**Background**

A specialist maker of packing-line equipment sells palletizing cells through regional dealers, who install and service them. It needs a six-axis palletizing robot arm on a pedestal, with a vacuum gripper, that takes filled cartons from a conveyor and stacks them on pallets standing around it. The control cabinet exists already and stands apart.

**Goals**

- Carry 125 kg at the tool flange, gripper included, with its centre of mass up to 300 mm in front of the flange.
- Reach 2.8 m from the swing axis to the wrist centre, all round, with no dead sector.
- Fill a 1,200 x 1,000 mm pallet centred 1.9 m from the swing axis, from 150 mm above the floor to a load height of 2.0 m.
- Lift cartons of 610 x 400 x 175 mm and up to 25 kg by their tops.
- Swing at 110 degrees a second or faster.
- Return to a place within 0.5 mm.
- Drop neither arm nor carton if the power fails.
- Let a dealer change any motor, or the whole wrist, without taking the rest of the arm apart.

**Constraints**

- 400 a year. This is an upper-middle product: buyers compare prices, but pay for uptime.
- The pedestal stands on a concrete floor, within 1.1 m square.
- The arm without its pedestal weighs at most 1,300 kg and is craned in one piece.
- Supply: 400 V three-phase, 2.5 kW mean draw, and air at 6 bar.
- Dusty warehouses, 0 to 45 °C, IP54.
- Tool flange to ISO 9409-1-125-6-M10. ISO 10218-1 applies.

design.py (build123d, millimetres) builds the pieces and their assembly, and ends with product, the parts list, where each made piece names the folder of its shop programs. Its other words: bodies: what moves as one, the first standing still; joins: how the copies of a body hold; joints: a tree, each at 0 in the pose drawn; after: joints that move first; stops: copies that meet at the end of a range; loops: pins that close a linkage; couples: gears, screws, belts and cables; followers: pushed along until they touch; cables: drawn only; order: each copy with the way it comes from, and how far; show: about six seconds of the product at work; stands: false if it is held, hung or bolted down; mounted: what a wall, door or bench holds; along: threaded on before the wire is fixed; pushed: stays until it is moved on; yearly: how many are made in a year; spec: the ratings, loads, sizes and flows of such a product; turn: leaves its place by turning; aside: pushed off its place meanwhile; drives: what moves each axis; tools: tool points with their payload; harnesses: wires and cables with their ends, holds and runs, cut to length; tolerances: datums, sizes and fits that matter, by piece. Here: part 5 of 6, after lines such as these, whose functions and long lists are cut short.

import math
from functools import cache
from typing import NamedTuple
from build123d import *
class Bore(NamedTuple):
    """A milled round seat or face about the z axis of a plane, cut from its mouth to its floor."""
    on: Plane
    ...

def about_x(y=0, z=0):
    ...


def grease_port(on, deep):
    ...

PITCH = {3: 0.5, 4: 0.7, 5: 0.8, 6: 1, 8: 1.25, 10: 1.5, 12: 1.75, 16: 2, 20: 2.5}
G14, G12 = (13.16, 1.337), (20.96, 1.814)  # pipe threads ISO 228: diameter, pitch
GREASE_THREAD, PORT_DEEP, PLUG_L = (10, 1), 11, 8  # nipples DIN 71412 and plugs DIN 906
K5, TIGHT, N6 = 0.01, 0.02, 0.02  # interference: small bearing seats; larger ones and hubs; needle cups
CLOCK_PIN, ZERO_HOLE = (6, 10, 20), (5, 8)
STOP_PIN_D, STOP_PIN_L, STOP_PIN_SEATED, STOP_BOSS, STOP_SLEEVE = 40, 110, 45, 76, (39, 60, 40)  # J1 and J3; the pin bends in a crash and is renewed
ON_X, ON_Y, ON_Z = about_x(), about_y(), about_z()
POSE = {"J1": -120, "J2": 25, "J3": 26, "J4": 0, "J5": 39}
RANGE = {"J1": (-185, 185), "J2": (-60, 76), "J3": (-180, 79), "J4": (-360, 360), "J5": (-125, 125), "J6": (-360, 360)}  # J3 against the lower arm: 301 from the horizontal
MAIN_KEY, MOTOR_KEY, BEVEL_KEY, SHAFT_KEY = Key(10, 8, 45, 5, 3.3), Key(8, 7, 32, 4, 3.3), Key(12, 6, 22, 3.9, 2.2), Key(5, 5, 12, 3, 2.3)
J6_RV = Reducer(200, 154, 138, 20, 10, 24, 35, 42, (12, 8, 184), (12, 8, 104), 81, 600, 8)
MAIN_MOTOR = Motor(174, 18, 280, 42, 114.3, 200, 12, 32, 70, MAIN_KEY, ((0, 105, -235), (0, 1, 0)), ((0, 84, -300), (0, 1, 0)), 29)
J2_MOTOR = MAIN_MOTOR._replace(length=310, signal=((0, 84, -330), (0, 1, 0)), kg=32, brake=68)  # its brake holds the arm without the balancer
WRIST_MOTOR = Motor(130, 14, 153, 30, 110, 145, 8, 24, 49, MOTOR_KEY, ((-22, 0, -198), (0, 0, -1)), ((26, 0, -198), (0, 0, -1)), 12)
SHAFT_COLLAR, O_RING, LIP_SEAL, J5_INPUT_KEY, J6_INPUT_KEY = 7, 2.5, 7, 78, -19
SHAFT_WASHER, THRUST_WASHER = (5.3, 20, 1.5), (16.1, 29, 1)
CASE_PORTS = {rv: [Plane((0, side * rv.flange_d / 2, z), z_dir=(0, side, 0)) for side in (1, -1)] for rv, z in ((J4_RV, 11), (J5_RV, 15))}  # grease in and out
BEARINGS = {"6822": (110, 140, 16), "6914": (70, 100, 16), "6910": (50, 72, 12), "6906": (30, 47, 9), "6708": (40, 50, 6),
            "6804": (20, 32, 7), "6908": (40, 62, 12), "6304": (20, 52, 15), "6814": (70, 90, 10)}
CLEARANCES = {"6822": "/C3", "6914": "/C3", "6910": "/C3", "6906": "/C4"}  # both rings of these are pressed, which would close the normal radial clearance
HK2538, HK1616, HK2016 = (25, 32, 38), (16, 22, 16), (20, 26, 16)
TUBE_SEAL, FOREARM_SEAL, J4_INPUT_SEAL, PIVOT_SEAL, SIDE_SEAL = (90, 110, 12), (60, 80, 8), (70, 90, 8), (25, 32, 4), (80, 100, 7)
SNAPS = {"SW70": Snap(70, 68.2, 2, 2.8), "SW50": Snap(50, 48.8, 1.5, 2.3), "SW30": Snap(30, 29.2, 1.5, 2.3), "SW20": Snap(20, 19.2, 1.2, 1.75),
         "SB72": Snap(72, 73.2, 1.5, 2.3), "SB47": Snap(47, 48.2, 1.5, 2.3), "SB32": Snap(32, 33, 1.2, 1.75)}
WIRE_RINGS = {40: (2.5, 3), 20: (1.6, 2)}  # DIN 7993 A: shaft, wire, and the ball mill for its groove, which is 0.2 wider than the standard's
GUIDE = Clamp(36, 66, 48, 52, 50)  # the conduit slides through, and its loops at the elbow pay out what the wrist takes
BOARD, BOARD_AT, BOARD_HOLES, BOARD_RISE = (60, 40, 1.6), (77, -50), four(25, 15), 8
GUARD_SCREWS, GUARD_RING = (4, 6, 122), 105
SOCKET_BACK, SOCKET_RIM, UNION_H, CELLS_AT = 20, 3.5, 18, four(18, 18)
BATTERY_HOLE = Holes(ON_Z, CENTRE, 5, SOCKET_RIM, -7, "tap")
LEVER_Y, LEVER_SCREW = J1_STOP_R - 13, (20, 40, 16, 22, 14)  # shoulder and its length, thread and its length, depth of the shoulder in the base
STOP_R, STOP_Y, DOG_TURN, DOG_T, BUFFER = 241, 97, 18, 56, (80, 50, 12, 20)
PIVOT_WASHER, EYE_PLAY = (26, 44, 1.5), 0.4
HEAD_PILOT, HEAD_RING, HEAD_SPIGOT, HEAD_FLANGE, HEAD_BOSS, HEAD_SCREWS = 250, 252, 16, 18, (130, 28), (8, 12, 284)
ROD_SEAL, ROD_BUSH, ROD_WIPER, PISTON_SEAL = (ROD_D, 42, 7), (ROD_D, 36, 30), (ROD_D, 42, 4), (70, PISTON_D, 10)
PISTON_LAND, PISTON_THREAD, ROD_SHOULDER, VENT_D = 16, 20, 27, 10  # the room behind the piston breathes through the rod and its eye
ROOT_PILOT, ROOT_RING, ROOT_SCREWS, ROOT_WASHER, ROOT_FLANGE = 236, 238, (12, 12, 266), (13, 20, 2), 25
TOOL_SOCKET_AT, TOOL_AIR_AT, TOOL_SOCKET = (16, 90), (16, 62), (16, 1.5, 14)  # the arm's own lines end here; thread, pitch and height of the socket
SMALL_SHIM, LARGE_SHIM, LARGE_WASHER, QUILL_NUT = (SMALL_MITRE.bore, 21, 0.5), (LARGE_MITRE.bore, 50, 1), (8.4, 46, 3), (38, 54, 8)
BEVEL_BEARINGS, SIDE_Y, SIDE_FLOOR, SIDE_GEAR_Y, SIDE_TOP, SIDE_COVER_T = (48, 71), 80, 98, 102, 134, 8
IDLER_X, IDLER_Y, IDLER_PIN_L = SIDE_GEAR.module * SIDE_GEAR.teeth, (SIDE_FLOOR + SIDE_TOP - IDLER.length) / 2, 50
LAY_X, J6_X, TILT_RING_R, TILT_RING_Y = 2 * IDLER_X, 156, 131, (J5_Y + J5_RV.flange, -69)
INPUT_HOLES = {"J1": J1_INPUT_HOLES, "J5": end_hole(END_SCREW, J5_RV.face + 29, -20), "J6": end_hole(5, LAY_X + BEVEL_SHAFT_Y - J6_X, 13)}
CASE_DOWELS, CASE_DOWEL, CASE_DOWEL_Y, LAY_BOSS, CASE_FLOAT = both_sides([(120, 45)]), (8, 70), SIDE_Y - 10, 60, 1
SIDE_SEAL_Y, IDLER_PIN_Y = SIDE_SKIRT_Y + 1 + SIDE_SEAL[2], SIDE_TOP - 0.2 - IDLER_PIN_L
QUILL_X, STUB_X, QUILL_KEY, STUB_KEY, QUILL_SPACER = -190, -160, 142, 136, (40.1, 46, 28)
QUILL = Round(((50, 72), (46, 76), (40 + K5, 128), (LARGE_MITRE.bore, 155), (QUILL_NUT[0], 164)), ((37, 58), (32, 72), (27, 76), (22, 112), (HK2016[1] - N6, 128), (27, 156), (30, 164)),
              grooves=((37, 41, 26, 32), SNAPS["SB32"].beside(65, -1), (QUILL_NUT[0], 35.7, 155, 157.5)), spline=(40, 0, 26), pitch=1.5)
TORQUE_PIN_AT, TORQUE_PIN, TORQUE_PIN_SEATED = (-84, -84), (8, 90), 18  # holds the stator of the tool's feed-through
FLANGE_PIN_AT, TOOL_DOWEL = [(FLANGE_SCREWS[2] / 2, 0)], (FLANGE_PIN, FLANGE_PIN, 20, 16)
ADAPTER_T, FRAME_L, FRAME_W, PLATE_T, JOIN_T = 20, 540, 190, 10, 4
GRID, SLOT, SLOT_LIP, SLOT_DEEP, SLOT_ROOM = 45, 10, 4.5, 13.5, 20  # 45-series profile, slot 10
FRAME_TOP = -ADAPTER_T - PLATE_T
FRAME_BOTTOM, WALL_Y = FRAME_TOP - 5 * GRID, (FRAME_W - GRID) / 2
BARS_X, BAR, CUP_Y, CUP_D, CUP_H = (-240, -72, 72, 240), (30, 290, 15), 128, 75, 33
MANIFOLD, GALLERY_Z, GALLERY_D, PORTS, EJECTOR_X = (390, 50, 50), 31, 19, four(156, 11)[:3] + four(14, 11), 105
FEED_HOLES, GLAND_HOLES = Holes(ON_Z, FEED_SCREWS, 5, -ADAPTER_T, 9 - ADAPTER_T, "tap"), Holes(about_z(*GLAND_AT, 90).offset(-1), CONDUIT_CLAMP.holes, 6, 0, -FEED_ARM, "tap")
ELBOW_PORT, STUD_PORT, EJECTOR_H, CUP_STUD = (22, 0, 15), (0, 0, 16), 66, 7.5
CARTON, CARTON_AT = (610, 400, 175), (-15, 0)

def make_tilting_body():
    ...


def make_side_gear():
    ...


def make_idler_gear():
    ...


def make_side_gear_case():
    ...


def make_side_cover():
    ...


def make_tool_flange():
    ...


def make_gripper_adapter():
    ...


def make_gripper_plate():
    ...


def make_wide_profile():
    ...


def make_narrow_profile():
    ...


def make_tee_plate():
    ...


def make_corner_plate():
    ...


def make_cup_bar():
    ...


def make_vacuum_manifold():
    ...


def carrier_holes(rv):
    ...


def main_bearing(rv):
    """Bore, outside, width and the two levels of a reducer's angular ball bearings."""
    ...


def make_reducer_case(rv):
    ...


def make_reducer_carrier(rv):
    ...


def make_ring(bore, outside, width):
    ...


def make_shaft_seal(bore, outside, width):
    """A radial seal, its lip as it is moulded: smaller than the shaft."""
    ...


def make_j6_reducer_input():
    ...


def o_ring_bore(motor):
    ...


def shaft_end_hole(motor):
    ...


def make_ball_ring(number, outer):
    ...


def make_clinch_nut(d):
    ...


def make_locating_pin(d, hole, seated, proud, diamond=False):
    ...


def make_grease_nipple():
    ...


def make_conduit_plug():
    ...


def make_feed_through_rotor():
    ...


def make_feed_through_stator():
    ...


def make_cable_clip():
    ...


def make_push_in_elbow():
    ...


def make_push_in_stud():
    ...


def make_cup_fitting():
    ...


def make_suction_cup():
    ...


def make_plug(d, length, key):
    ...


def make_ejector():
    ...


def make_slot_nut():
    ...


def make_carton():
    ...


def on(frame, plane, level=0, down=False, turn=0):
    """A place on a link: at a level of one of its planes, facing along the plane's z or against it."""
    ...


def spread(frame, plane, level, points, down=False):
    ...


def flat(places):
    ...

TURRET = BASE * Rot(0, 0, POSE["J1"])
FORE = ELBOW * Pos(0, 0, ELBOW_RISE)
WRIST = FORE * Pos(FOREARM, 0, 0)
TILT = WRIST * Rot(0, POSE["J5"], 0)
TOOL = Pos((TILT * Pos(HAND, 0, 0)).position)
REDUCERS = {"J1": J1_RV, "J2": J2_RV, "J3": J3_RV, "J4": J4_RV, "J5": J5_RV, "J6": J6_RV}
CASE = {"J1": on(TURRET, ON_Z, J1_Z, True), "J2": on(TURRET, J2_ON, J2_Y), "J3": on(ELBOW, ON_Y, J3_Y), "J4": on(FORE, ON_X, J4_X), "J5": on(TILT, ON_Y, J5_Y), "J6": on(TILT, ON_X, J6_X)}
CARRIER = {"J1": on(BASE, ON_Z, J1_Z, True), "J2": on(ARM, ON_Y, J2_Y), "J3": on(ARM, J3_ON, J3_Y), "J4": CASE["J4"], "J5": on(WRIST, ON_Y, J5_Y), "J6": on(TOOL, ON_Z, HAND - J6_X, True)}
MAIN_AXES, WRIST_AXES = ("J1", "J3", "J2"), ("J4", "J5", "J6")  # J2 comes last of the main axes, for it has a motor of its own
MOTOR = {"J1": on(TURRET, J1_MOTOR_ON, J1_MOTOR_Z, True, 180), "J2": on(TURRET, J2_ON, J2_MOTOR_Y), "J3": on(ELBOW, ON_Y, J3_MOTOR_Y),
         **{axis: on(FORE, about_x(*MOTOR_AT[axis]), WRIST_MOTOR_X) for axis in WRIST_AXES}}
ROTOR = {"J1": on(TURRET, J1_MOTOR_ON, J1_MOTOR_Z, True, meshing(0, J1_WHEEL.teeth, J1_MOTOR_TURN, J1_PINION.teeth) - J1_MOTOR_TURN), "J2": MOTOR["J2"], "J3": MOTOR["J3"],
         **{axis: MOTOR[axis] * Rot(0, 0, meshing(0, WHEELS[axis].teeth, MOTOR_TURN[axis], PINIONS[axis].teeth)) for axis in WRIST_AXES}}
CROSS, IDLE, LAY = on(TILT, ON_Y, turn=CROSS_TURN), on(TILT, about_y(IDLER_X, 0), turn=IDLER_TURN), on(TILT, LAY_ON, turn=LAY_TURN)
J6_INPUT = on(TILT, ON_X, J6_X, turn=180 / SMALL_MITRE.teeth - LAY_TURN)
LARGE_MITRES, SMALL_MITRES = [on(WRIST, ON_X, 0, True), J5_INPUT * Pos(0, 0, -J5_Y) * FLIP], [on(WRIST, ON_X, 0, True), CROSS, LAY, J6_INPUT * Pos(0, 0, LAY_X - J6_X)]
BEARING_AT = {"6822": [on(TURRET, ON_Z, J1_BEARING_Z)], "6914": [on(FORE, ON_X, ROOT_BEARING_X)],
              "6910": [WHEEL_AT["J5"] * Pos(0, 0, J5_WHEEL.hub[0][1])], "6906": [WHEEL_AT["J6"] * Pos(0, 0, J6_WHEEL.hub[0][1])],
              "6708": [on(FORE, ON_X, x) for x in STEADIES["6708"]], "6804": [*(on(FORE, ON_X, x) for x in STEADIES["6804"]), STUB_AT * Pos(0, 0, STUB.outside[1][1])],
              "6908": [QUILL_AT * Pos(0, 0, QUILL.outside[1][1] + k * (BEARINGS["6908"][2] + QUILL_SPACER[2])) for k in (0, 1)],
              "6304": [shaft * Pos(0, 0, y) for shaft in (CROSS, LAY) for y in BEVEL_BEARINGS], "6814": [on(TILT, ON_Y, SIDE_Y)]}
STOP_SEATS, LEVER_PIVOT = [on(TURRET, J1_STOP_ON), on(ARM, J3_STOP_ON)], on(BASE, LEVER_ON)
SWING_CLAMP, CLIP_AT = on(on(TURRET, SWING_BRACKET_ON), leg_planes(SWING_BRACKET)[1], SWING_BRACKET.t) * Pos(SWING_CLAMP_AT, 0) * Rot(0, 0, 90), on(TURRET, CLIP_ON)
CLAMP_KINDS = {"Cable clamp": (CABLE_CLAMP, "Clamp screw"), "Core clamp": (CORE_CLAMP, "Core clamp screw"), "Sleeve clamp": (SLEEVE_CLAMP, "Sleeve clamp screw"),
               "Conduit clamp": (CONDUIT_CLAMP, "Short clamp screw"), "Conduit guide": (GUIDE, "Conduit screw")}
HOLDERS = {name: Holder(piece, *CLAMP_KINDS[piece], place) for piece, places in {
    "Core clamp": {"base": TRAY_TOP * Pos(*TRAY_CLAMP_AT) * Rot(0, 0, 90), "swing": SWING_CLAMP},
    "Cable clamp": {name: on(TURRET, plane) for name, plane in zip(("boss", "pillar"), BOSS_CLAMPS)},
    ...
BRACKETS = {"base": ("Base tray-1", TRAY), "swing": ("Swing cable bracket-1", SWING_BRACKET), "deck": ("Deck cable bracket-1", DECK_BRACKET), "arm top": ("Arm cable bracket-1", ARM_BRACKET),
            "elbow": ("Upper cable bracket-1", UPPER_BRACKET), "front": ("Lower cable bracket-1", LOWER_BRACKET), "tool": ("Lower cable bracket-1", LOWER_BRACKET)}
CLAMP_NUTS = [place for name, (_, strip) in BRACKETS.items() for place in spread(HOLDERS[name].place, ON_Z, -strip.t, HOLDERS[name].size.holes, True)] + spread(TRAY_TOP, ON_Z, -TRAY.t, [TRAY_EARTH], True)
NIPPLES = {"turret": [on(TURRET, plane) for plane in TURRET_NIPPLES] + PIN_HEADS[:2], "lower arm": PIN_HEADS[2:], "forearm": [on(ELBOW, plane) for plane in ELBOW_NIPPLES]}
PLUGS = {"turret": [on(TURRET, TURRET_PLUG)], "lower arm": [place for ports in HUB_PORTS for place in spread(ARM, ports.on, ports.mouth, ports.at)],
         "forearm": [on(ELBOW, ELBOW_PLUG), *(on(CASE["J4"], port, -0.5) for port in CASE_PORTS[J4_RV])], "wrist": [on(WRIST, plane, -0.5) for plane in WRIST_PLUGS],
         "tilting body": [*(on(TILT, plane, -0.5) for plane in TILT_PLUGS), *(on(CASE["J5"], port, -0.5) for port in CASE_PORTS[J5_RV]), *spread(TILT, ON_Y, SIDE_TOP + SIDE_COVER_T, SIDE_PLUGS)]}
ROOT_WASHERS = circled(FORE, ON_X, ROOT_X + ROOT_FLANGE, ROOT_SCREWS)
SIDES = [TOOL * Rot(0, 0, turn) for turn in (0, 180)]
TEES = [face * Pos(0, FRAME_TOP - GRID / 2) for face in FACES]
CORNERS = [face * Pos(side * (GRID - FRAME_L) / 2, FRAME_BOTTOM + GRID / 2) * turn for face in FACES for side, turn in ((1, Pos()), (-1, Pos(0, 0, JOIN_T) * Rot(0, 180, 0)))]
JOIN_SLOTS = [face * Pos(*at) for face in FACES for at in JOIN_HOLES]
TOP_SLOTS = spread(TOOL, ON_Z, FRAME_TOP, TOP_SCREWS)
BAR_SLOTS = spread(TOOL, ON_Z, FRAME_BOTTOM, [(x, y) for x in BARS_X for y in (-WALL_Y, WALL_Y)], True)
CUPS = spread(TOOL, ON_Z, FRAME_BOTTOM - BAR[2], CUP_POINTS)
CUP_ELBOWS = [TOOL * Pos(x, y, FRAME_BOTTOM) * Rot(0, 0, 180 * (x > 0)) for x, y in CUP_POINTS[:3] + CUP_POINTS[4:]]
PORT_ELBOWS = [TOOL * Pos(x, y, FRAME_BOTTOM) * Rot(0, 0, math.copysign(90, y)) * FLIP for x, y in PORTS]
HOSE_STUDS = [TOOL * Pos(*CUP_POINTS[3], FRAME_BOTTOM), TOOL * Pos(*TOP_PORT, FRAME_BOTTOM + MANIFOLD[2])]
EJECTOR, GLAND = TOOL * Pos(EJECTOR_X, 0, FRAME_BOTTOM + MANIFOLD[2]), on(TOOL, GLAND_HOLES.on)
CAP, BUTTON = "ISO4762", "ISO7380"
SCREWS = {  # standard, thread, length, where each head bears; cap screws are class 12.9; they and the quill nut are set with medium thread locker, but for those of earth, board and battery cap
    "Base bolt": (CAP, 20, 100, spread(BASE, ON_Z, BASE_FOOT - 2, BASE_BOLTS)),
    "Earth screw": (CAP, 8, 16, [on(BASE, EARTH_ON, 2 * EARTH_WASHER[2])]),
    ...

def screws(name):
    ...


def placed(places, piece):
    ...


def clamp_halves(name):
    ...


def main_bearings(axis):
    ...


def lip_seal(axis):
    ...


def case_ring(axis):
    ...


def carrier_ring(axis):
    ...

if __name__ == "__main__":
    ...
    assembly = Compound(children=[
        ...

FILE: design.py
        TILT * make_tilting_body(),  # Tilting body-1
        TILT * make_side_gear_case(),  # Side gear case-1
        on(TILT, ON_Y, SIDE_SEAL_Y, True) * make_shaft_seal(*SIDE_SEAL),  # Side case seal-1
        *placed(spread(TILT, ON_Y, CASE_DOWEL_Y, CASE_DOWELS), make_ring(0, CASE_DOWEL[0] + K5, CASE_DOWEL[1])),  # Side case dowel
        *placed([shaft * Pos(0, 0, SIDE_GEAR_Y) for shaft in (CROSS, LAY)], make_side_gear()),  # Side gear
        IDLE * Pos(0, 0, IDLER_Y) * make_idler_gear(),  # Idler gear-1
        *placed([IDLE * Pos(0, 0, IDLER_Y + 0.5 + k * (HK1616[2] + 0.5)) for k in (0, 1)], make_ring(*HK1616)),  # Idler needle bearing
        *placed([IDLE * Pos(0, 0, y) for y in (SIDE_FLOOR, SIDE_TOP - THRUST_WASHER[2])], make_ring(*THRUST_WASHER)),  # Idler thrust washer
        IDLE * Pos(0, 0, IDLER_PIN_Y) * make_ring(0, HK1616[0], IDLER_PIN_L),  # Idler pin-1
        on(TILT, ON_Y, SIDE_TOP) * make_side_cover(),  # Side cover-1
        *screws("Gear case screw"),  # Gear case screw
        *screws("Side cover screw"),  # Side cover screw

        CASE["J6"] * make_reducer_case(J6_RV),  # J6 reducer case-1
        CARRIER["J6"] * make_reducer_carrier(J6_RV),  # J6 reducer carrier-1
        J6_INPUT * make_j6_reducer_input(),  # J6 reducer input-1
        *main_bearings("J6"),  # J6 main bearing
        lip_seal("J6"),  # J6 lip seal-1
        case_ring("J6"),  # J6 case O-ring-1
        carrier_ring("J6"),  # J6 carrier O-ring-1
        *screws("J6 case screw"),  # J6 case screw
        *screws("J6 carrier screw"),  # J6 carrier screw
        TOOL * make_tool_flange(),  # Tool flange-1

        *placed(BEARING_AT["6822"], make_ball_ring("6822", True)),  # Bearing 6822 outer ring
        *placed(BEARING_AT["6822"], make_ball_ring("6822", False)),  # Bearing 6822 inner ring
        *placed(BEARING_AT["6914"], make_ball_ring("6914", True)),  # Bearing 6914 outer ring
        *placed(BEARING_AT["6914"], make_ball_ring("6914", False)),  # Bearing 6914 inner ring
        *placed(BEARING_AT["6910"], make_ball_ring("6910", True)),  # Bearing 6910 outer ring
        *placed(BEARING_AT["6910"], make_ball_ring("6910", False)),  # Bearing 6910 inner ring
        *placed(BEARING_AT["6906"], make_ball_ring("6906", True)),  # Bearing 6906 outer ring
        *placed(BEARING_AT["6906"], make_ball_ring("6906", False)),  # Bearing 6906 inner ring
        *placed(BEARING_AT["6708"], make_ball_ring("6708", True)),  # Bearing 6708 outer ring
        *placed(BEARING_AT["6708"], make_ball_ring("6708", False)),  # Bearing 6708 inner ring
        *placed(BEARING_AT["6804"], make_ball_ring("6804", True)),  # Bearing 6804 outer ring
        *placed(BEARING_AT["6804"], make_ball_ring("6804", False)),  # Bearing 6804 inner ring
        *placed(BEARING_AT["6908"], make_ball_ring("6908", True)),  # Bearing 6908 outer ring
        *placed(BEARING_AT["6908"], make_ball_ring("6908", False)),  # Bearing 6908 inner ring
        *placed(BEARING_AT["6304"], make_ball_ring("6304", True)),  # Bearing 6304 outer ring
        *placed(BEARING_AT["6304"], make_ball_ring("6304", False)),  # Bearing 6304 inner ring
        *placed(BEARING_AT["6814"], make_ball_ring("6814", True)),  # Bearing 6814 outer ring
        *placed(BEARING_AT["6814"], make_ball_ring("6814", False)),  # Bearing 6814 inner ring
        *placed(flat(NIPPLES), make_grease_nipple()),  # Grease nipple
        *placed(flat(PLUGS), make_plug(GREASE_THREAD[0], PLUG_L, 5)),  # Grease plug
        *clamp_halves("Core clamp"),  # Core clamp
        *clamp_halves("Cable clamp"),  # Cable clamp
        *clamp_halves("Sleeve clamp"),  # Sleeve clamp
        *screws("Sleeve clamp screw"),  # Sleeve clamp screw
        CLIP_AT * make_cable_clip(),  # Cable clip-1
        *clamp_halves("Conduit clamp"),  # Conduit clamp
        *clamp_halves("Conduit guide"),  # Conduit guide
        *placed(CLAMP_NUTS, make_clinch_nut(6)),  # Clamp nut
        *screws("Core clamp screw"),  # Core clamp screw
        *screws("Clamp screw"),  # Clamp screw
        *screws("Conduit screw"),  # Conduit screw
        *screws("Short clamp screw"),  # Short clamp screw

        TOOL * Pos(0, 0, -ADAPTER_T) * make_gripper_adapter(),  # Gripper adapter-1
        TOOL * Pos(*FLANGE_PIN_AT[0]) * make_locating_pin(*TOOL_DOWEL, True),  # Tool dowel-1
        TOOL * Pos(0, 0, FRAME_TOP) * make_gripper_plate(),  # Gripper plate-1
        *screws("Gripper screw"),  # Gripper screw
        *placed([side * Pos(0, -WALL_Y, FRAME_BOTTOM + k * GRID) for side in SIDES for k in (3, 0)], make_wide_profile()),  # Wide profile
        *placed([side * Pos(0, -WALL_Y, FRAME_BOTTOM + 2 * GRID) for side in SIDES], make_narrow_profile()),  # Narrow profile
        *placed(TEES, make_tee_plate()),  # Tee plate
        *placed(CORNERS, make_corner_plate()),  # Corner plate
        *placed([slot * Pos(0, 0, -SLOT_LIP) for slot in JOIN_SLOTS + TOP_SLOTS + BAR_SLOTS], make_slot_nut()),  # Slot nut
        *screws("Frame screw"),  # Frame screw
        *screws("Joining screw"),  # Joining screw
        *placed(spread(TOOL, ON_Z, FRAME_BOTTOM - BAR[2], [(x, 0) for x in BARS_X]), make_cup_bar()),  # Cup bar
        *screws("Cup bar screw"),  # Cup bar screw
        *placed(CUPS, make_cup_fitting()),  # Cup fitting
        *placed(CUPS, make_suction_cup()),  # Suction cup
        *placed(CUP_ELBOWS + PORT_ELBOWS, make_push_in_elbow()),  # Push-in elbow
        *placed(HOSE_STUDS, make_push_in_stud()),  # Push-in stud
        TOOL * Pos(0, 0, FRAME_BOTTOM) * make_vacuum_manifold(),  # Vacuum manifold-1
        *placed([on(side, about_x(0, FRAME_BOTTOM + GALLERY_Z), MANIFOLD[0] / 2) for side in SIDES], make_plug(G12[0], 10, 10)),  # Manifold plug
        EJECTOR * make_ejector(),  # Vacuum ejector-1
        TOOL * make_feed_through_rotor(),  # Feed-through rotor-1
        TOOL * make_feed_through_stator(),  # Feed-through stator-1
        *screws("Feed-through screw"),  # Feed-through screw
        on(TILT, about_x(*TORQUE_PIN_AT), J6_X - TORQUE_PIN_SEATED) * make_ring(0, TORQUE_PIN[0] + K5, TORQUE_PIN[1]),  # Torque pin-1
        GLAND * make_conduit_plug(),  # Conduit plug-1
        TOOL * Pos(*CARTON_AT, FRAME_BOTTOM - BAR[2] - CUP_H) * make_carton(),  # Carton-1
    ])


# ======== The product

def point(place, *at):
    return [round(v, 3) for v in (place * Pos(*at)).position]


def way(place, *along):
    return [round(v, 6) for v in (place * Pos(*along)).position - place.position]


def each(name, *numbers):
    """Copies of a piece: those numbered, or all of a set of screws, or the only one."""
    return [f"{name}-{k}" for k in numbers or range(1, 1 + (len(SCREWS[name][3]) if name in SCREWS else 1))]


def upto(name, last, first=1):
    return each(name, *range(first, last + 1))


def every(*names):
    return [copy for name in names for copy in each(name)]


def made(material, finish, *names):
    return {name: {"folder": name.lower().replace(" ", "_"), "material": material, "finish": finish} for name in names}


def bought(what, material, finish, grams, *threads, **more):
    return {"bought": what, "material": material, "finish": finish, "grams": round(grams, 1), **({"threads": list(threads)} if threads else {}), **more}


def thread(male, d, pitch, start, end, plane=ON_Z, at=(0, 0)):
    return {"male": male, "d": d, "pitch": pitch, "from": point(plane.location, *at, start), "to": point(plane.location, *at, end)}


def tapped(holes):
    return [thread(False, holes.d, holes.pitch or PITCH[holes.d], holes.mouth, holes.floor, holes.on, at) for at in holes.at]


def case_seals(axis):
    """The J4 and J5 reducers are closed at the back, and are greased through their flanges."""
    return [f"{axis} case O-ring"] * (axis != "J5") + ["J4 input seal"] * (axis == "J4")


def reducer_pieces(axis, rv):
    what = f"cycloidal reducer {rv.flange_d} mm with main bearings, seals and O-rings, {rv.ratio} to 1, {rv.rated} N m"
    ports = [hole for port in CASE_PORTS.get(rv, ()) for hole in tapped(grease_port(port, PORT_DEEP)[0])]
    return {f"{axis} reducer case": bought(what, "ductile iron", BLACK, 330 * rv.kg, *ports), f"{axis} reducer carrier": bought(what, "alloy steel", "blackened steel", 570 * rv.kg, *tapped(carrier_holes(rv))),
            f"{axis} reducer input": bought(what, "alloy steel", "bright steel", 20 * rv.kg, *(tapped(INPUT_HOLES[axis]) if axis in INPUT_HOLES else [])),
            f"{axis} main bearing": bought(what, "bearing steel", "ground steel", ring_grams(*main_bearing(rv)[:3], 6)), f"{axis} lip seal": bought(what, "rubber NBR", "black rubber", 2 * rv.kg),
            **{name: bought(what, "rubber NBR", "black rubber", rv.body_d / 50) for name in (*case_seals(axis), f"{axis} carrier O-ring")}}


def motor_pieces(name, motor, what):
    return {f"{name} housing": bought(what, "aluminium", BLACK, 170 * motor.kg), f"{name} stator": bought(what, "electrical steel", "copper", 400 * motor.kg),
            f"{name} rotor": bought(what, "alloy steel", "bright steel", 300 * motor.kg, *tapped(shaft_end_hole(motor))), f"{name} brake": bought(what, "steel", "grey steel", 110 * motor.kg),
            f"{name} encoder": bought(what, "aluminium", "black plastic", 10 * motor.kg), f"{name} cap": bought(what, "PBT-GF30", "#c8281e plastic", 10 * motor.kg),
            f"{name} O-ring": {"bought": f"ORING {o_ring_bore(motor)}x{O_RING}"}, f"{name} key": key_piece(motor.key)}


def key_piece(key, standard="DIN6885"):
    return bought(f"parallel key {standard} A {key.width} x {key.height} x {key.length}, steel C45", "steel C45", "bright steel", key.width * key.height * key.length * 0.0073)


def ring_grams(bore, outside, width, density):
    return math.pi / 4 * (outside ** 2 - bore ** 2) * width * density / 1000


def needle_piece(size):
    return bought(f"drawn cup needle bearing HK{size[0]}{size[2]}, {size[0]} x {size[1]} x {size[2]}", "bearing steel", "ground steel", ring_grams(*size, 5.3))


def seal_piece(size):
    return bought("double-lip grease seal {} x {} x {}, NBR".format(*size), "rubber", "black rubber", ring_grams(*size, 2.2))


def reducer_case(axis):
    return every(f"{axis} reducer case", f"{axis} lip seal", *case_seals(axis)) + upto(f"{axis} main bearing", 2)


def reducer_carrier(axis):
    return every(f"{axis} reducer carrier", f"{axis} carrier O-ring")


def clocking_pin(axis):
    return each("Clocking pin", list(REDUCERS).index(axis) + 1)


def reducer(axis):
    return reducer_case(axis) + reducer_carrier(axis) + each(f"{axis} reducer input")


def of_motor(axis, *parts):
    name, k = ("Main motor", MAIN_AXES.index(axis)) if axis in MAIN_AXES else ("Wrist motor", WRIST_AXES.index(axis))
    return [copy for part in parts for copy in (upto(f"{name} screw", 4 * k + 4, 4 * k + 1) if part == "screw" else each(f"J2 motor {part}") if axis == "J2" else each(f"{name} {part}", k + 1))]


def outer(number, *numbers):
    return each(f"Bearing {number} outer ring", *numbers)


def inner(number, *numbers):
    return each(f"Bearing {number} inner ring", *numbers)


def bearing(number, k=1):
    return outer(number, k) + inner(number, k)


def pair(piece, name, among):
    k = list(among).index(name)
    return each(piece, 2 * k + 1, 2 * k + 2)


def clamp(name):
    """The seat, the cap and the two screws of a clamp."""
    piece, _, screw, _ = HOLDERS[name]
    return pair(piece, name, (other for other in HOLDERS if HOLDERS[other].piece == piece)) + pair(screw, name, (other for other in HOLDERS if HOLDERS[other].screw == screw))


def nuts(*names):
    return [copy for name in names if name in BRACKETS for copy in pair("Clamp nut", name, BRACKETS)]


def clamps(*names):
    return [copy for name in names for copy in clamp(name)] + nuts(*names)


def grease_points(body):
    return [f"{piece}-{k}" for piece, places in (("Grease nipple", NIPPLES), ("Grease plug", PLUGS))
            for k, owner in enumerate((owner for owner in places for _ in places[owner]), 1) if owner == body]


def shaft_end(k):
    return each("Shaft end washer", k) + each("Shaft end screw", k)


def small_bevel(k):
    """Shim, key, gear, washer and screw, in the order in which they are fitted."""
    return each("Small bevel shim", k) + each("Shaft key", max(1, 2 * k - 2)) + each("Small bevel gear", k) + shaft_end(k)


def hinge(name, carrier, moves, place, **more):
    return {"name": name, "type": "hinge", "on": carrier, "moves": moves, "at": point(place), "axis": way(place, 0, 0, 1), **more}


def arm_joint(axis, carrier, moves, place):
    return hinge(axis, carrier, moves, place, range=[limit - POSE.get(axis, 0) for limit in RANGE[axis]])


def couple(follows, drive, ratio, follower, driver, **more):
    return {"follows": follows, "drive": drive, "ratio": ratio, "between": [follower, driver], **more}


def put(copies, place=Pos(), travel=100, along=(0, 0, 1)):
    """Copies come in from along an axis of a place; from the other side if the travel is negative."""
    return {"put": [copies] if isinstance(copies, str) else copies, "from": way(place, *(math.copysign(1, travel) * v for v in along)), "travel": abs(travel)}


def led_in(copy, place, *moves):
    return {"put": [copy], "path": [way(place, *move) for move in moves]}


def led_round(name, centre, lift, places=()):
    """Screws and washers under an overhang come in from all round, and then down into their holes."""
    return [led_in(f"{name}-{k}", place, (0, 0, lift), Vector(*point(place.inverse() * centre)[:2]).normalized() * -300) for k, place in enumerate(places or SCREWS[name][3], 1)]


def group(name, first, *steps):
    return {"group": name, "steps": [{"put": [first] if isinstance(first, str) else first}, *steps]}


def clinched(*names, more=()):
    """A bracket, with the nuts of its cable clamps pressed in."""
    return group(f"{names[0]} bracket", BRACKETS[names[0]][0], put(nuts(*names), HOLDERS[names[0]].place, -10), *more)


def seat_clamp(name):
    return put(clamp(name)[0], HOLDERS[name].place, 30)


def close_clamps(*names):
    return [step for name in names for step in (put(clamp(name)[1], HOLDERS[name].place, 30), put(clamp(name)[2:], HOLDERS[name].place, HOLDERS[name].size.height + 8))]


def fit_steady(number, k, travel):
    """The farther snap ring, then the bearing, which a sleeve presses against it, then the nearer ring."""
    ring_name = f"Snap ring RW{BEARINGS[number][0]}"
    return [put(copies, ALONG_FORE, travel) for copies in (each(ring_name, 2 * k - 1), bearing(number, k), each(ring_name, 2 * k))[::1 if travel > 0 else -1]]


def fit_pin(axis):
    return put(clocking_pin(axis), CARRIER[axis], 15)


def fit_stop(k, pin):
    seat = STOP_SEATS[k - 1]
    return put(pin, seat, 50), put(f"Stop pin screw-{k}", seat, 130), put(f"Stop sleeve-{k}", seat, 50)


def fit_motor(axis):
    rotor = ROTOR[axis]
    return (group(f"{axis} drive", of_motor(axis, *MOTOR_PARTS, "rotor"), put(of_motor(axis, "O-ring"), rotor), put(of_motor(axis, "key"), rotor, 20, X), *(put(copy, rotor, 250) for copy in ON_ROTOR[axis])),
            put(f"@{axis} drive", rotor, -300 if axis in ("J2", "J3") else -130), put(of_motor(axis, "screw"), rotor, -50))


def fit_small_bevel(k):
    gear, (shim, key, *others) = SMALL_MITRES[k - 1], small_bevel(k)
    return put(shim, gear, -30), led_in(key, gear, (3.5, 0, 0), (0, 0, -30)), *(put(copy, gear, -30) for copy in others)


def fit_bevel_shaft(k, place):
    return (group(f"bevel shaft {k}", f"Bevel shaft-{k}", put(bearing("6304", 2 * k - 1), place, -60), put(bearing("6304", 2 * k), place, 60), *fit_small_bevel(k + 1)),
            put(f"@bevel shaft {k}", place))


X, Y = (1, 0, 0), (0, 1, 0)
YELLOW, BLACK, GREY, CHARCOAL = "#e2c71d paint", "#1d1d1f paint", "#8b8d8c paint", "#4a4b4d paint"
IRON, CAST_ALU, ALU, STEEL, GEAR_STEEL = "ductile iron", "aluminium A356", "aluminium 6061-T6", "mild steel S235", "case-hardening steel 16MnCr5"  # the foundry treats A356 to T6
MOTOR_PARTS = ("housing", "stator", "brake", "encoder", "cap")
MOTOR_FIXED = (*MOTOR_PARTS, "O-ring", "screw")
ON_ROTOR = {"J1": ["J1 pinion-1", "Pinion washer-1", "Pinion screw-1"], "J4": ["J4 pinion-1", "Pinion washer-2", "Draw screw-3"],
            "J5": ["J5 pinion-1", "Pinion washer-3", "J5 pinion screw-1"], "J6": ["J6 pinion-1", "Pinion washer-4", "Pinion screw-2"],
            "J2": ["J2 reducer input-1", "Draw screw-1"], "J3": ["J3 reducer input-1", "Draw screw-2"]}
GLAND_RINGS = ("Rod bush", "Rod seal", "Rod wiper")
GAS_FITTINGS, IN_ROD_EYE = ("Pressure gauge", "Charging valve", "Pressure switch"), each("Pivot needle bearing", 3) + each("Pivot seal", 3, 4)
FEED_THROUGH = "through-bore pancake slip ring with rotary air union, bore 170, 5 tracks 24 V 2 A, one passage 10 bar, with its own bearing"
CUP_NAME, BATTERY_NAME = f"domed bellows cup for cartons {CUP_D} mm, nitrile, on a G1/4 stud with flow valve, 165 N", "panel battery box 4 x D with cap and leads, 6 V"
ALONG_FORE, ACROSS_WRIST, DOWN_TILT = on(FORE, ON_X), on(WRIST, ON_Y), on(TILT, ON_X)
MOTOR_TAILS = {"J1": ("swing", 385, 420), "J2": ("swing", 275, 340), "J3": ("front", 285, 325), "J4": ("motors", 235, 250), "J5": ("motors", 305, 345), "J6": ("motors", 148, 200)}  # hold, power, encoder
TAIL_LOOPS = {"J1": [point(TURRET, 80, -202, 480), point(TURRET, 25, -235, 430), point(TURRET, -35, -265, 520)]}  # J1's cables hang in a loop under the clamp

ARM_HOLDERS, TOOL_LINE_HOLDERS = ("swing", "boss", "pillar", "deck", "shoulder", "channel", "arm top", "elbow", "front"), ("tool", "guide 1", "guide 2", "guide 3", "guide 4", "guide 5")
HANGING_LOOP = [(190, -125, -205), (285, -145, -305), (440, -145, -280), (520, -185, -140), (470, -250, 0), (290, -225, 80), (185, -195, 165)]  # under the elbow: the conduit's store for J4 and J5
UPPER_LOOP = [(160, -160, 150), (140, -85, 215), (195, -10, 222), (285, 0, 172)]
UNDER_TILT, TILT_ASIDE = upto("J5 carrier screw", 10, 7), -110  # these are tightened while J5 is swung aside
WIRED = clamp("base")[0]
TOOL_CABLE = "5x0.34 robot cable", 6
TOOL_CORES = (("+24V", "brown"), ("VACUUM_OFF", "white"), ("0V", "blue"), ("GRIPPED", "black"), ("BLOW_OFF", "grey"))
SWITCH_CORES = (("GAS_A", "brown"), ("GAS_A_OK", "white"), ("GAS_B", "blue"), ("GAS_B_OK", "black"))
WEB_LEGS = ((3, 4), (4, 1), (1, 2), (2, 3))


def held(name):
    _, size, _, place = HOLDERS[name]
    return {"by": clamp(name)[1], "at": point(place, 0, 0, size.height / 2), "along": way(place, *Y), "after": clamp(name)[1]}


def led(frame, *places):
    return [point(frame, *at) for at in places]


def through(guides):
    return [point(guide, 0, side * 0.7 * GUIDE.length, GUIDE.height / 2) for guide in guides for side in (-1, 1)]


def end(copy, by, place, at, out, **more):
    return {"on": copy, "by": by, "at": point(place, *at), "out": way(place, *out), **more}


def motor_ends(axis, leaves):
    motor, part, plug = (J2_MOTOR if axis == "J2" else MAIN_MOTOR, "housing", "M40 7") if axis in MAIN_AXES else (WRIST_MOTOR, "cap", "M23 7")
    return {f"{axis} {name}": end(*of_motor(axis, copy), by, MOTOR[axis], *socket, exit=leaves, keyed=f"insert coded and sleeve marked {axis}")
            for name, copy, by, socket in (("power", part, plug, motor.power), ("encoder", "cap", "M17 7", motor.signal))}


def cable(kind, d, start, first, to, cores):
    """A jacketed cable to a plug, from the pins after the first at its start; its cores are (net, colour, amps), in the order of the plug's pins."""
    return {"kind": kind, "d": d, "from": start, "to": to, "cores": [[net, str(first + pin), str(pin), colour, amps] for pin, (net, colour, amps) in enumerate(cores, 1)]}


def power_cable(k, axis):
    size, d, amps = (4, 12, 18) if axis in MAIN_AXES else (1.5, 11.5, 5.5)
    brake = 2 if axis == "J2" else 1.2
    cores = (("U", "brown", amps), ("V", "black", amps), ("PE", "green-yellow", 0), ("BK+", "red 0.5 mm2", brake), ("BK-", "blue 0.5 mm2", brake), ("W", "grey", amps), ("POWER_SCREEN", "white", 0))
    return cable(f"4x{size}+2x0.5 screened robot cable 1000 V", d, "power", len(cores) * k, f"{axis} power", [(net if net == "PE" else f"{axis}_{net}", *rest) for net, *rest in cores])


def encoder_cores(k, axis):
    """Net, colour, amps and size of each core, and its pin in the base, where the jacket ends and the cores part for the socket and the battery board."""
    cores = (("5V", "red", 0.3), ("0V", "black", 0.3), ("D+", "white", 0.02), ("D-", "green", 0.02), ("SCREEN", "grey", 0))
    return ([(f"{axis}_{net}", *rest, 0.34, f"signal.{5 * k + pin}") for pin, (net, *rest) in enumerate(cores, 1)]
            + [("VBAT", "orange", 0.001, 0.22, f"backup.{k + 1}"), ("GND", "blue", 0.001, 0.22, f"backup.{k + 7}")])


def arm_cables():
    return [*(power_cable(k, axis) for k, axis in enumerate(REDUCERS)),
            *(cable("4x0.34+2x0.22 screened twisted-pair robot cable", 7.5, "jackets", 7 * k, f"{axis} encoder",
                    [(net, f"{colour} {size} mm2", amps) for net, colour, amps, size, _ in encoder_cores(k, axis)]) for k, axis in enumerate(REDUCERS)),
            cable(*TOOL_CABLE, "signal", 30, "tool socket", [(*core, 0.1) for core in TOOL_CORES]),
            cable("4x0.34 robot cable", 5.2, "signal", 35, "gas switch", [(*core, 0.02) for core in SWITCH_CORES]), {"kind": "PU hose 8x6", "d": 8, "from": "air", "to": "tool air"}]


def encoder_tails():
    return [[net, start, f"jackets.{7 * k + pin}", f"{size} mm2 flex {colour}", amps] for k, axis in enumerate(REDUCERS) for pin, (net, colour, amps, size, start) in enumerate(encoder_cores(k, axis), 1)]


def sleeved(colour, *via):
    return {"via": list(via), "cover": f"{colour} sleeve"}


def reducer_seats(cuts):
    spigots = [d for rv in REDUCERS.values() for d in (rv.body_d, rv.carrier_d)]
    return [{"at": point(cut.on.location, 0, 0, (cut.mouth + cut.floor) / 2), "d": cut.d, "size": "H8"} for cut in cuts if isinstance(cut, Bore) and cut.fit and cut.d in spigots]


def vacuum_hoses():
    elbows = [end(f"Push-in elbow-{k}", "fitting", place, ELBOW_PORT, X) for k, place in enumerate(CUP_ELBOWS + PORT_ELBOWS, 1)]
    studs = [end(f"Push-in stud-{k}", "fitting", place, STUD_PORT, (0, 0, 1)) for k, place in enumerate(HOSE_STUDS, 1)]
    hoses = [(cup, port, 135 if k < 3 else 125) for k, (cup, port) in enumerate(zip(elbows, elbows[len(CUP_ELBOWS):]))]
    hoses.append((*studs, 415, point(TOOL, 200, -5, -105), point(TOOL, 258, -30, -66), point(TOOL, 282, -72, -66), point(TOOL, 264, -112, -100), point(TOOL, 243, -126, -170)))
    return [{"name": f"Vacuum hose {k}", "after": "Suction cup-8", "ends": {"manifold": port, "cup": cup}, "runs": [["manifold", *run, "cup"]],
             "cables": [{"kind": f"{'blue' if k == 7 else 'black'} PU hose 6x4", "d": 6, "from": "manifold", "to": "cup"}]} for k, (cup, port, *run) in enumerate(hoses, 1)]


product = {
    "name": "Six-axis palletizing robot arm with vacuum gripper",
    "yearly": 400,
    "pieces": {
        **made(STEEL, GREY, "Pedestal foot", "Pedestal leg", "Pedestal gusset", "Pedestal web", "Pedestal top"),
        **made(IRON, CHARCOAL, "Base"),
        **made(IRON, YELLOW, "Turret", "Lower arm", "Balancer barrel", "Wrist housing", "Tilting body"),
        **made(CAST_ALU, YELLOW, "Elbow housing", "Forearm", "Side gear case"),
        **made(ALU, YELLOW, "Side cover"),
        **made(CAST_ALU, YELLOW, "J5 cover"),
        **made(STEEL, CHARCOAL, "Connector panel", "Base tray"),
        **made(STEEL, YELLOW, "Arm cable cover", "Swing cable bracket", "Deck cable bracket", "Upper cable bracket", "Lower cable bracket"),
        **made("FR4", "green", "Battery board"),
        **made(GEAR_STEEL, "ground steel", "J1 centre gear", "J1 pinion", "J4 pinion", "J5 pinion", "J6 pinion", "J4 gear", "J5 gear", "J6 gear", "Side gear", "Idler gear"),
        **made("steel C45", "bright steel", "Guard tube", "J4 drive tube", "J5 drive tube", "J6 drive shaft", "Bevel shaft", "J5 input quill", "J6 input shaft", "Input housing"),
        **made("alloy steel 42CrMo4", "blackened steel", "Balancer pin", "Stop pin", "Tool flange"),
        **made("structural steel S355", CHARCOAL, "Stop lever"),
        **made(STEEL, "blackened steel", "Bearing retainer"),
        **made("stainless steel 304", "stainless steel", "Input shim"),
        **made(ALU, "aluminium", "Conduit rail", "Gripper adapter", "Gripper plate", "Tee plate", "Corner plate", "Cup bar"),
        **made("aluminium 6063-T6", "aluminium", "Wide profile", "Narrow profile", "Vacuum manifold"),
        **made("steel C45", "blackened steel", "Rod eye"),
        **made(GEAR_STEEL, "blackened steel", "Rod pin"),
        **made("structural steel S355", "blackened steel", "J3 stop pin"),
        **made(STEEL, YELLOW, "Arm cable bracket"),
        **made(IRON, YELLOW, "Balancer head"),
        **made("structural steel S355", "bright steel", "Balancer cylinder", "Cylinder bottom"),
        **made(IRON, "bright steel", "Piston"),
        **made("steel C45", "chrome", "Piston rod"),
        **{name: piece for axis, rv in REDUCERS.items() for name, piece in reducer_pieces(axis, rv).items()},
        **motor_pieces("Main motor", MAIN_MOTOR, "AC servo motor 400 V 5.5 kW, 30 N m at stall, 4000 rpm at most, with 35 N m brake and absolute encoder"),
        **motor_pieces("J2 motor", J2_MOTOR, "AC servo motor 400 V 5.5 kW, 30 N m at stall, 4000 rpm at most, with 60 N m brake and absolute encoder"),
        **motor_pieces("Wrist motor", WRIST_MOTOR, "AC servo motor 400 V 2.5 kW, 9 N m at stall, 4000 rpm at most, with 12 N m brake and absolute encoder"),
        **{f"Bearing {number} {side} ring": bought("deep groove ball bearing {}-2RS{}, {} x {} x {}".format(number, CLEARANCES.get(number, ""), *size), "bearing steel", "ground steel", ring_grams(*size, density))
           for number, size in BEARINGS.items() for side, density in (("outer", 3.1), ("inner", 2.3))},
        **{name: {"bought": f"{standard} M{d}x{length}", "finish": "zinc steel" if standard == BUTTON or "earth" in name.lower() else "blackened steel"} for name, (standard, d, length, _) in SCREWS.items()},
        "Base washer": {"bought": "ISO7089 M20"},
        "Base nut": {"bought": "ISO4032 M20", "finish": "blackened steel"},
        "Earth washer": {"bought": "ISO7089 M8"},
        "Rod lock nut": {"bought": "ISO4035 M24x2"},
        "Clamp nut": {"bought": "CLINCH M6"},
        "Tray nut": {"bought": "CLINCH M5"},
        **{f"{name} O-ring": {"bought": f"ORING {bore}x{O_RING}"} for name, bore in (("Guard tube", GUARD_RING), ("Forearm", ROOT_RING), ("Balancer", HEAD_RING), ("Piston", PISTON_THREAD))},
        "Forearm washer": bought("washer ISO 7092 12, 300 HV, 13 x 20 x 2", "steel", "blackened steel", ring_grams(*ROOT_WASHER, 7.85)),
        "Idler thrust washer": bought("hardened axial washer AS1629, 16 x 29 x 1", "bearing steel", "ground steel", ring_grams(*THRUST_WASHER, 7.85)),
        "Clocking pin": bought("slotted spring pin ISO 8752 10 x 20", "spring steel", "blackened steel", ring_grams(*CLOCK_PIN, 7.5)),
        "Base dowel": bought("hardened locating pin, head 16 x 20, shank 12 x 22", "bearing steel", "ground steel", 51),
        "Base diamond dowel": bought("hardened diamond locating pin, head 16 x 20, shank 12 x 22", "bearing steel", "ground steel", 40),
        "Lever screw": bought("shoulder screw ISO 7379 20 x 40, M16, class 12.9", "alloy steel", "blackened steel", 205, thread(True, LEVER_SCREW[2], PITCH[LEVER_SCREW[2]], 0, -LEVER_SCREW[3])),
        "Stop sleeve": bought("polyurethane buffer sleeve 40 x 60 x 40, 92 Shore A", "polyurethane rubber", "black rubber", ring_grams(*STOP_SLEEVE, 1.25)),
        **{f"Snap ring {name}": bought(f"snap ring {name}, DIN {9925 if size.groove < size.seat else 9926} {size.seat} x {size.t}", "spring steel", "blackened steel",
                                       math.pi * size.seat * size.radial * size.t * 0.0078, flexible=True) for name, size in SNAPS.items()},
        **{f"Snap ring RW{d}": bought(f"round wire snap ring DIN 7993 A {d}, wire {wire}", "spring steel", "blackened steel", ring_grams(0, wire, math.pi * d, 7.6), flexible=True)
           for d, (wire, _) in WIRE_RINGS.items()},
        "Edge guard": bought("clip-on edge protector for 5 mm edges, PVC on a steel core, 267 long", "PVC", "black plastic", 22),
        "Grease plug": bought("taper screw plug DIN906 M10x1, steel, hexagon socket 5", "steel", "zinc steel", 3.9, thread(True, *GREASE_THREAD, 0, -PLUG_L)),
        "Tool dowel": bought("hardened diamond locating pin 10 x 36", "bearing steel", "ground steel", 18),
        "Pivot thrust washer": bought("thrust washer 26 x 44 x 1.5, steel with PTFE-bronze lining", "steel", "grey steel", ring_grams(*PIVOT_WASHER, 7.5)),
        "Pivot seal": seal_piece(PIVOT_SEAL),
        "Quill spacer": bought("ground distance sleeve 40 x 46 x 28", "steel", "ground steel", ring_grams(*QUILL_SPACER, 7.85)),
        "Shaft plug": bought("rubber sealing plug for a 12 mm bore, 10 long", "rubber NBR", "black rubber", 1.6),
        "Idler pin": bought("hardened and ground shaft 16 h6 x 50, 60 HRC", "bearing steel", "ground steel", 79),
        "Bevel key": key_piece(BEVEL_KEY, "DIN6885-3"),
        "Shaft key": key_piece(SHAFT_KEY),
        "Pinion washer": bought("shaft end washer 8.4 x 38 x 3", "steel", "blackened steel", 25),
        "Circlip": bought("bore circlip DIN 472 52 x 2", "spring steel", "blackened steel", 8.2, flexible=True),
        "Pivot needle bearing": needle_piece(HK2538),
        "Idler needle bearing": needle_piece(HK1616),
        "Shaft needle bearing": needle_piece(HK2016),
        "Guard tube seal": seal_piece(TUBE_SEAL),
        "Forearm seal": seal_piece(FOREARM_SEAL),
        "Side case seal": seal_piece(SIDE_SEAL),
        "Side case dowel": bought("hardened dowel pin with pulling thread ISO 8735 {} m6 x {}".format(*CASE_DOWEL), "bearing steel", "ground steel", ring_grams(0, *CASE_DOWEL, 7.5)),
        "Large bevel gear": bought("hardened mitre gear, module 2.5, 32 teeth, bore 40", "case-hardened steel", "ground steel", 370),
        "Small bevel gear": bought("hardened mitre gear, module 2, 20 teeth, bore 15", "case-hardened steel", "ground steel", 90),
        **{name: bought("shim ring {} x {} x {}, steel, DIN 988".format(*size), "steel", "bright steel", ring_grams(*size, 7.85)) for name, size in (("Small bevel shim", SMALL_SHIM), ("Large bevel shim", LARGE_SHIM))},
        "Large bevel washer": bought("shaft end washer {} x {} x {}".format(*LARGE_WASHER), "steel", "blackened steel", ring_grams(*LARGE_WASHER, 7.85)),
        "Quill nut": bought("slotted ring nut DIN 70852 M38x1.5", "steel", "blackened steel", ring_grams(*QUILL_NUT, 7.3), thread(False, QUILL_NUT[0], QUILL.pitch, 0, QUILL_NUT[2])),
        **{name: bought("U-cup seal for gas {} x {} x {}, 100 bar".format(*size), "polyurethane rubber", "black rubber", ring_grams(*size, 1.1))
           for name, size in (("Rod seal", ROD_SEAL), ("Piston seal", PISTON_SEAL))},
        "Rod bush": bought("wrapped bronze bush with PTFE lining ISO 3547 {} x {} x {}".format(*ROD_BUSH), "bronze", "bronze", ring_grams(*ROD_BUSH, 8)),
        "Rod wiper": bought("metal-cased rod wiper {} x {} x {}, NBR".format(*ROD_WIPER), "rubber", "black rubber", ring_grams(*ROD_WIPER, 2.2)),
        "Charging valve": bought("nitrogen charging and bleed valve R1/4 with cap and a bursting disc of 60 bar", "steel", "zinc steel", 80, thread(True, *G14, 0, -11)),
        "Pressure gauge": bought("pressure gauge 40 mm, 0 to 60 bar, rear stem R1/4", "stainless steel", "stainless steel", 110, thread(True, *G14, 0, -11)),
        "Pressure switch": bought("pressure switch R1/4, 100 bar, two contacts 24 V that open under 33 bar, M12 socket", "stainless steel", "stainless steel", 70, thread(True, *G14, 0, -11)),
        "Stop buffer": bought("polyurethane crash buffer 80 x 50, M12 stud", "polyurethane rubber", "black rubber", 420, thread(True, BUFFER[2], PITCH[BUFFER[2]], 0, -BUFFER[3])),
        "Grease nipple": bought("grease nipple M10x1, DIN 71412 A, straight", "zinc steel", "zinc steel", 6.1, thread(True, *GREASE_THREAD, -5.5, 0)),
        **{name: bought(f"half of a split cable clamp {size.bore} mm", "PA6", "#e2c71d plastic", size.width * size.height / 100) for name, (size, _) in CLAMP_KINDS.items() if size is not GUIDE},
        "Conduit guide": bought("half of a split gliding guide for 28 mm conduit", "PA6", "black plastic", 53),
        "Cable clip": bought("P-clip for 5 mm cable, M6", "PA6", "black plastic", 1.2),
        "Conduit plug": bought("flanged hybrid plug with swivel for 28 mm conduit, 5 contacts 24 V 2 A and one 8 mm air coupling", "PA6", "black plastic", 30),
        "Feed-through rotor": bought(FEED_THROUGH, "aluminium", "aluminium", 380, *tapped(FEED_HOLES)),
        "Feed-through stator": bought(FEED_THROUGH, "aluminium", "aluminium", 620, *tapped(GLAND_HOLES)),
        "Torque pin": bought("hardened dowel pin ISO 8734 {} m6 x {}".format(*TORQUE_PIN), "bearing steel", "ground steel", ring_grams(0, *TORQUE_PIN, 7.85)),
        "Power socket": bought("heavy-duty modular EMC panel socket, size 24 B, one side lever, 24 crimp contacts 690 V 40 A (60 A for 10 s), 12 of 10 A, PE, and a frame with six screen clamps",
                               "aluminium", "#55585b paint", 420),
        "Signal socket": bought("heavy-duty EMC panel socket, size 10 B, one side lever, 42 crimp contacts, 250 V 10 A", "aluminium", "#55585b paint", 190),
        "Tool socket": bought("panel socket M12, 5 contacts, with M16x1.5 thread", "brass", "nickel", 20, thread(True, *TOOL_SOCKET[:2], 0, -TOOL_SOCKET[2])),
        "Tool socket nut": bought("lock nut M16x1.5", "brass", "nickel", 4, thread(False, *TOOL_SOCKET[:2], 0, 4)),
        "Air union": bought("bulkhead push-in union G1/4, 8 mm tube", "brass", "nickel", 35, thread(True, *G14, 0, -SOCKET_BACK)),
        "Union nut": bought("lock nut G1/4 for a bulkhead union", "brass", "nickel", 4.5, thread(False, *G14, 0, 5)),
        "Shaft end washer": bought("shaft end washer 5.3 x 20 x 1.5", "steel", "blackened steel", 3.4),
        "Battery box": bought(BATTERY_NAME, "ABS", "black plastic", 95, *tapped(BATTERY_HOLE)),
        "Battery cap": bought("contact cap for battery box 4 x D", "ABS", "black plastic", 35),
        "Backup cell": bought("alkaline D cell LR20, 1.5 V", "steel", "copper", 140),
        "Standoff": bought("hexagon standoff M3 x 8, male and female", "brass", "nickel", 1.6, thread(True, 3, PITCH[3], 0, -5), thread(False, 3, PITCH[3], BOARD_RISE, 2)),
        "Slot nut": bought("T-slot nut for profile, slot 10, M8, steel", "mild steel", "zinc steel", 17.7, thread(False, 8, PITCH[8], 1.8, -7.5)),
        "Cup fitting": bought(CUP_NAME, "brass", "nickel", 23, thread(True, *G14, 0, CUP_STUD)),
        "Suction cup": bought(CUP_NAME, "nitrile rubber", "black rubber", 13.4),
        "Push-in elbow": bought("one-touch elbow fitting G1/4 for 6 mm hose, 10 bar", "brass", "black plastic", 20, thread(True, *G14, 0, -7)),
        "Push-in stud": bought("straight one-touch fitting G1/4 for 6 mm hose, 10 bar", "brass", "nickel", 18, thread(True, *G14, 0, -7)),
        "Manifold plug": bought("taper screw plug DIN906 G1/2, hexagon socket", "steel", "zinc steel", 22, thread(True, *G12, 0, -10)),
        "Vacuum ejector": bought("compact vacuum ejector G1/4 with silencer, non-return valve, normally open supply valve and blow-off valve 24 V 2 W, and vacuum switch",
                                 "PBT-GF30", "#3a6ea5 plastic", 240, thread(True, *G14, 0, -8)),
        "Carton": bought("filled corrugated carton 610 x 400 x 175", "card", "white", 22700, prop=True)},
    "bodies": {
        "base": ["Base-1"],
        "stop lever": ["Stop lever-1"],
        "turret": every("Turret", "Guard tube seal", "J1 case screw", "J2 case screw", "Swing cable bracket", "Deck cable bracket", "Cable clip") + upto("Balancer pin", 2) + upto("Bracket screw", 13, 9)
                  + reducer_case("J1") + reducer_case("J2") + of_motor("J1", *MOTOR_FIXED) + of_motor("J2", *MOTOR_FIXED) + outer("6822") + upto("Stop buffer", 2) + upto("Pin screw", 8)
                  + ["Stop pin-1", "Stop sleeve-1", "Stop pin screw-1"] + upto("Pivot thrust washer", 2) + grease_points("turret") + clamps("swing", "boss", "pillar", "deck"),
        "lower arm": every("Lower arm", "J2 carrier screw", "J3 carrier screw", "Arm cable cover", "Cable cover screw", "Arm cable bracket", "Rod pin", "Rod pin screw") + each("Bracket screw", 14, 15)
                     + reducer_carrier("J2") + reducer_carrier("J3") + each("Clocking pin", 2, 3)
                     + each("Pivot thrust washer", 3, 4) + ["J3 stop pin-1", "Stop sleeve-2", "Stop pin screw-2"] + grease_points("lower arm") + clamps("shoulder", "channel", "arm top"),
        "forearm": every("Elbow housing", "Forearm", "Forearm screw", "Forearm seal", "Forearm O-ring", "J3 case screw", "J4 case screw", "Upper cable bracket", "Lower cable bracket", "Conduit rail", "Rail screw",
                         "Bearing retainer", "Retainer screw", "Tool socket", "Tool socket nut") + ["Air union-2", "Union nut-2", "Clocking pin-7"]
                   + reducer_case("J3") + reducer_case("J4") + [copy for axis in ("J3", *WRIST_AXES) for copy in of_motor(axis, *MOTOR_FIXED)]
                   + outer("6914") + upto("Bracket screw", 6) + grease_points("forearm") + upto("Forearm washer", len(ROOT_WASHERS)) + clamps("elbow", "front", *TOOL_LINE_HOLDERS),
        "wrist": every("Wrist housing", "J4 carrier screw", "J5 carrier screw", "Input housing", "Input shim", "Input housing screw", "Circlip") + reducer_carrier("J4") + reducer_carrier("J5")
                 + each("Clocking pin", 4, 5) + outer("6908", 1, 2) + outer("6304", 1, 2) + inner("6814") + grease_points("wrist"),
        "tilting body": every("Tilting body", "Side gear case", "Side case seal", "Side cover", "Gear case screw", "Side cover screw", "Idler pin", "J5 cover", "J5 case screw", "J6 case screw")
                        + every("Torque pin", "Feed-through stator", "Conduit plug") + each("Bracket screw", 7, 8)
                        + reducer_case("J5") + reducer_case("J6") + outer("6304", 3, 4) + outer("6814") + upto("Idler thrust washer", 2) + upto("Side case dowel", 2) + grease_points("tilting body"),
        "gripper": every("Tool flange", "J6 carrier screw", "Gripper adapter", "Tool dowel", "Gripper plate", "Gripper screw", "Frame screw", "Joining screw", "Cup bar screw",
                         "Vacuum manifold", "Vacuum ejector", "Feed-through rotor", "Feed-through screw", "Carton") + reducer_carrier("J6") + clocking_pin("J6")
                   + [copy for name, count in (("Wide profile", 4), ("Narrow profile", 2), ("Tee plate", 2), ("Corner plate", 4), ("Slot nut", len(JOIN_SLOTS + TOP_SLOTS + BAR_SLOTS)), ("Cup bar", 4),
                                               ("Cup fitting", 8), ("Suction cup", 8), ("Push-in elbow", 14), ("Push-in stud", 2), ("Manifold plug", 2)) for copy in upto(name, count)],
        "balancer barrel": every("Balancer barrel", "Balancer head", "Balancer O-ring", "Balancer screw", "Balancer cylinder", "Cylinder bottom", "Cylinder screw", *GLAND_RINGS, *GAS_FITTINGS)
                           + upto("Pivot needle bearing", 2) + upto("Pivot seal", 2),
        "balancer rod": every("Piston", "Piston seal", "Piston O-ring", "Piston rod", "Rod lock nut", "Rod eye") + ["Snap ring SW70-2"] + IN_ROD_EYE,
        **{f"{axis} rotor": of_motor(axis, "rotor", "key") + ON_ROTOR[axis] for axis in REDUCERS},
        "J1 centre gear": every("J1 centre gear", "J1 reducer input", "Centre gear screw") + inner("6822"),
        "J4 shaft": every("J4 drive tube", "J4 gear", "J4 reducer input", "Snap ring SW70", "Snap ring SB72") + inner("6914") + outer("6910") + outer("6708", 1, 2),
        "J5 shaft": every("J5 drive tube", "J5 gear", "J5 input quill", "Quill spacer", "Quill nut", "Large bevel gear", "Bevel key", "Shaft needle bearing", "Snap ring SW50", "Snap ring SB47", "Snap ring SB32")
                    + inner("6910") + outer("6906") + inner("6708", 1, 2) + upto("Snap ring RW40", 4) + outer("6804", 1, 2, 3) + inner("6908", 1, 2),
        "J6 shaft": every("J6 drive shaft", "Shaft plug", "J6 gear", "J6 input shaft", "Snap ring SW30", "Snap ring SW20") + small_bevel(1) + upto("Snap ring RW20", 4) + inner("6906") + inner("6804", 1, 2, 3),
        "J5 input": every("J5 reducer input", "Large bevel shim", "Large bevel washer") + ["Large bevel gear-2", "Bevel key-2", "Pinion screw-3"],
        "cross shaft": ["Bevel shaft-1", "Side gear-1", "Shaft key-3"] + small_bevel(2) + shaft_end(5) + inner("6304", 1, 2),
        "idler": ["Idler gear-1"] + upto("Idler needle bearing", 2),
        "lay shaft": ["Bevel shaft-2", "Side gear-2", "Shaft key-5"] + small_bevel(3) + shaft_end(6) + inner("6304", 3, 4),
        "J6 input": ["J6 reducer input-1"] + small_bevel(4)},
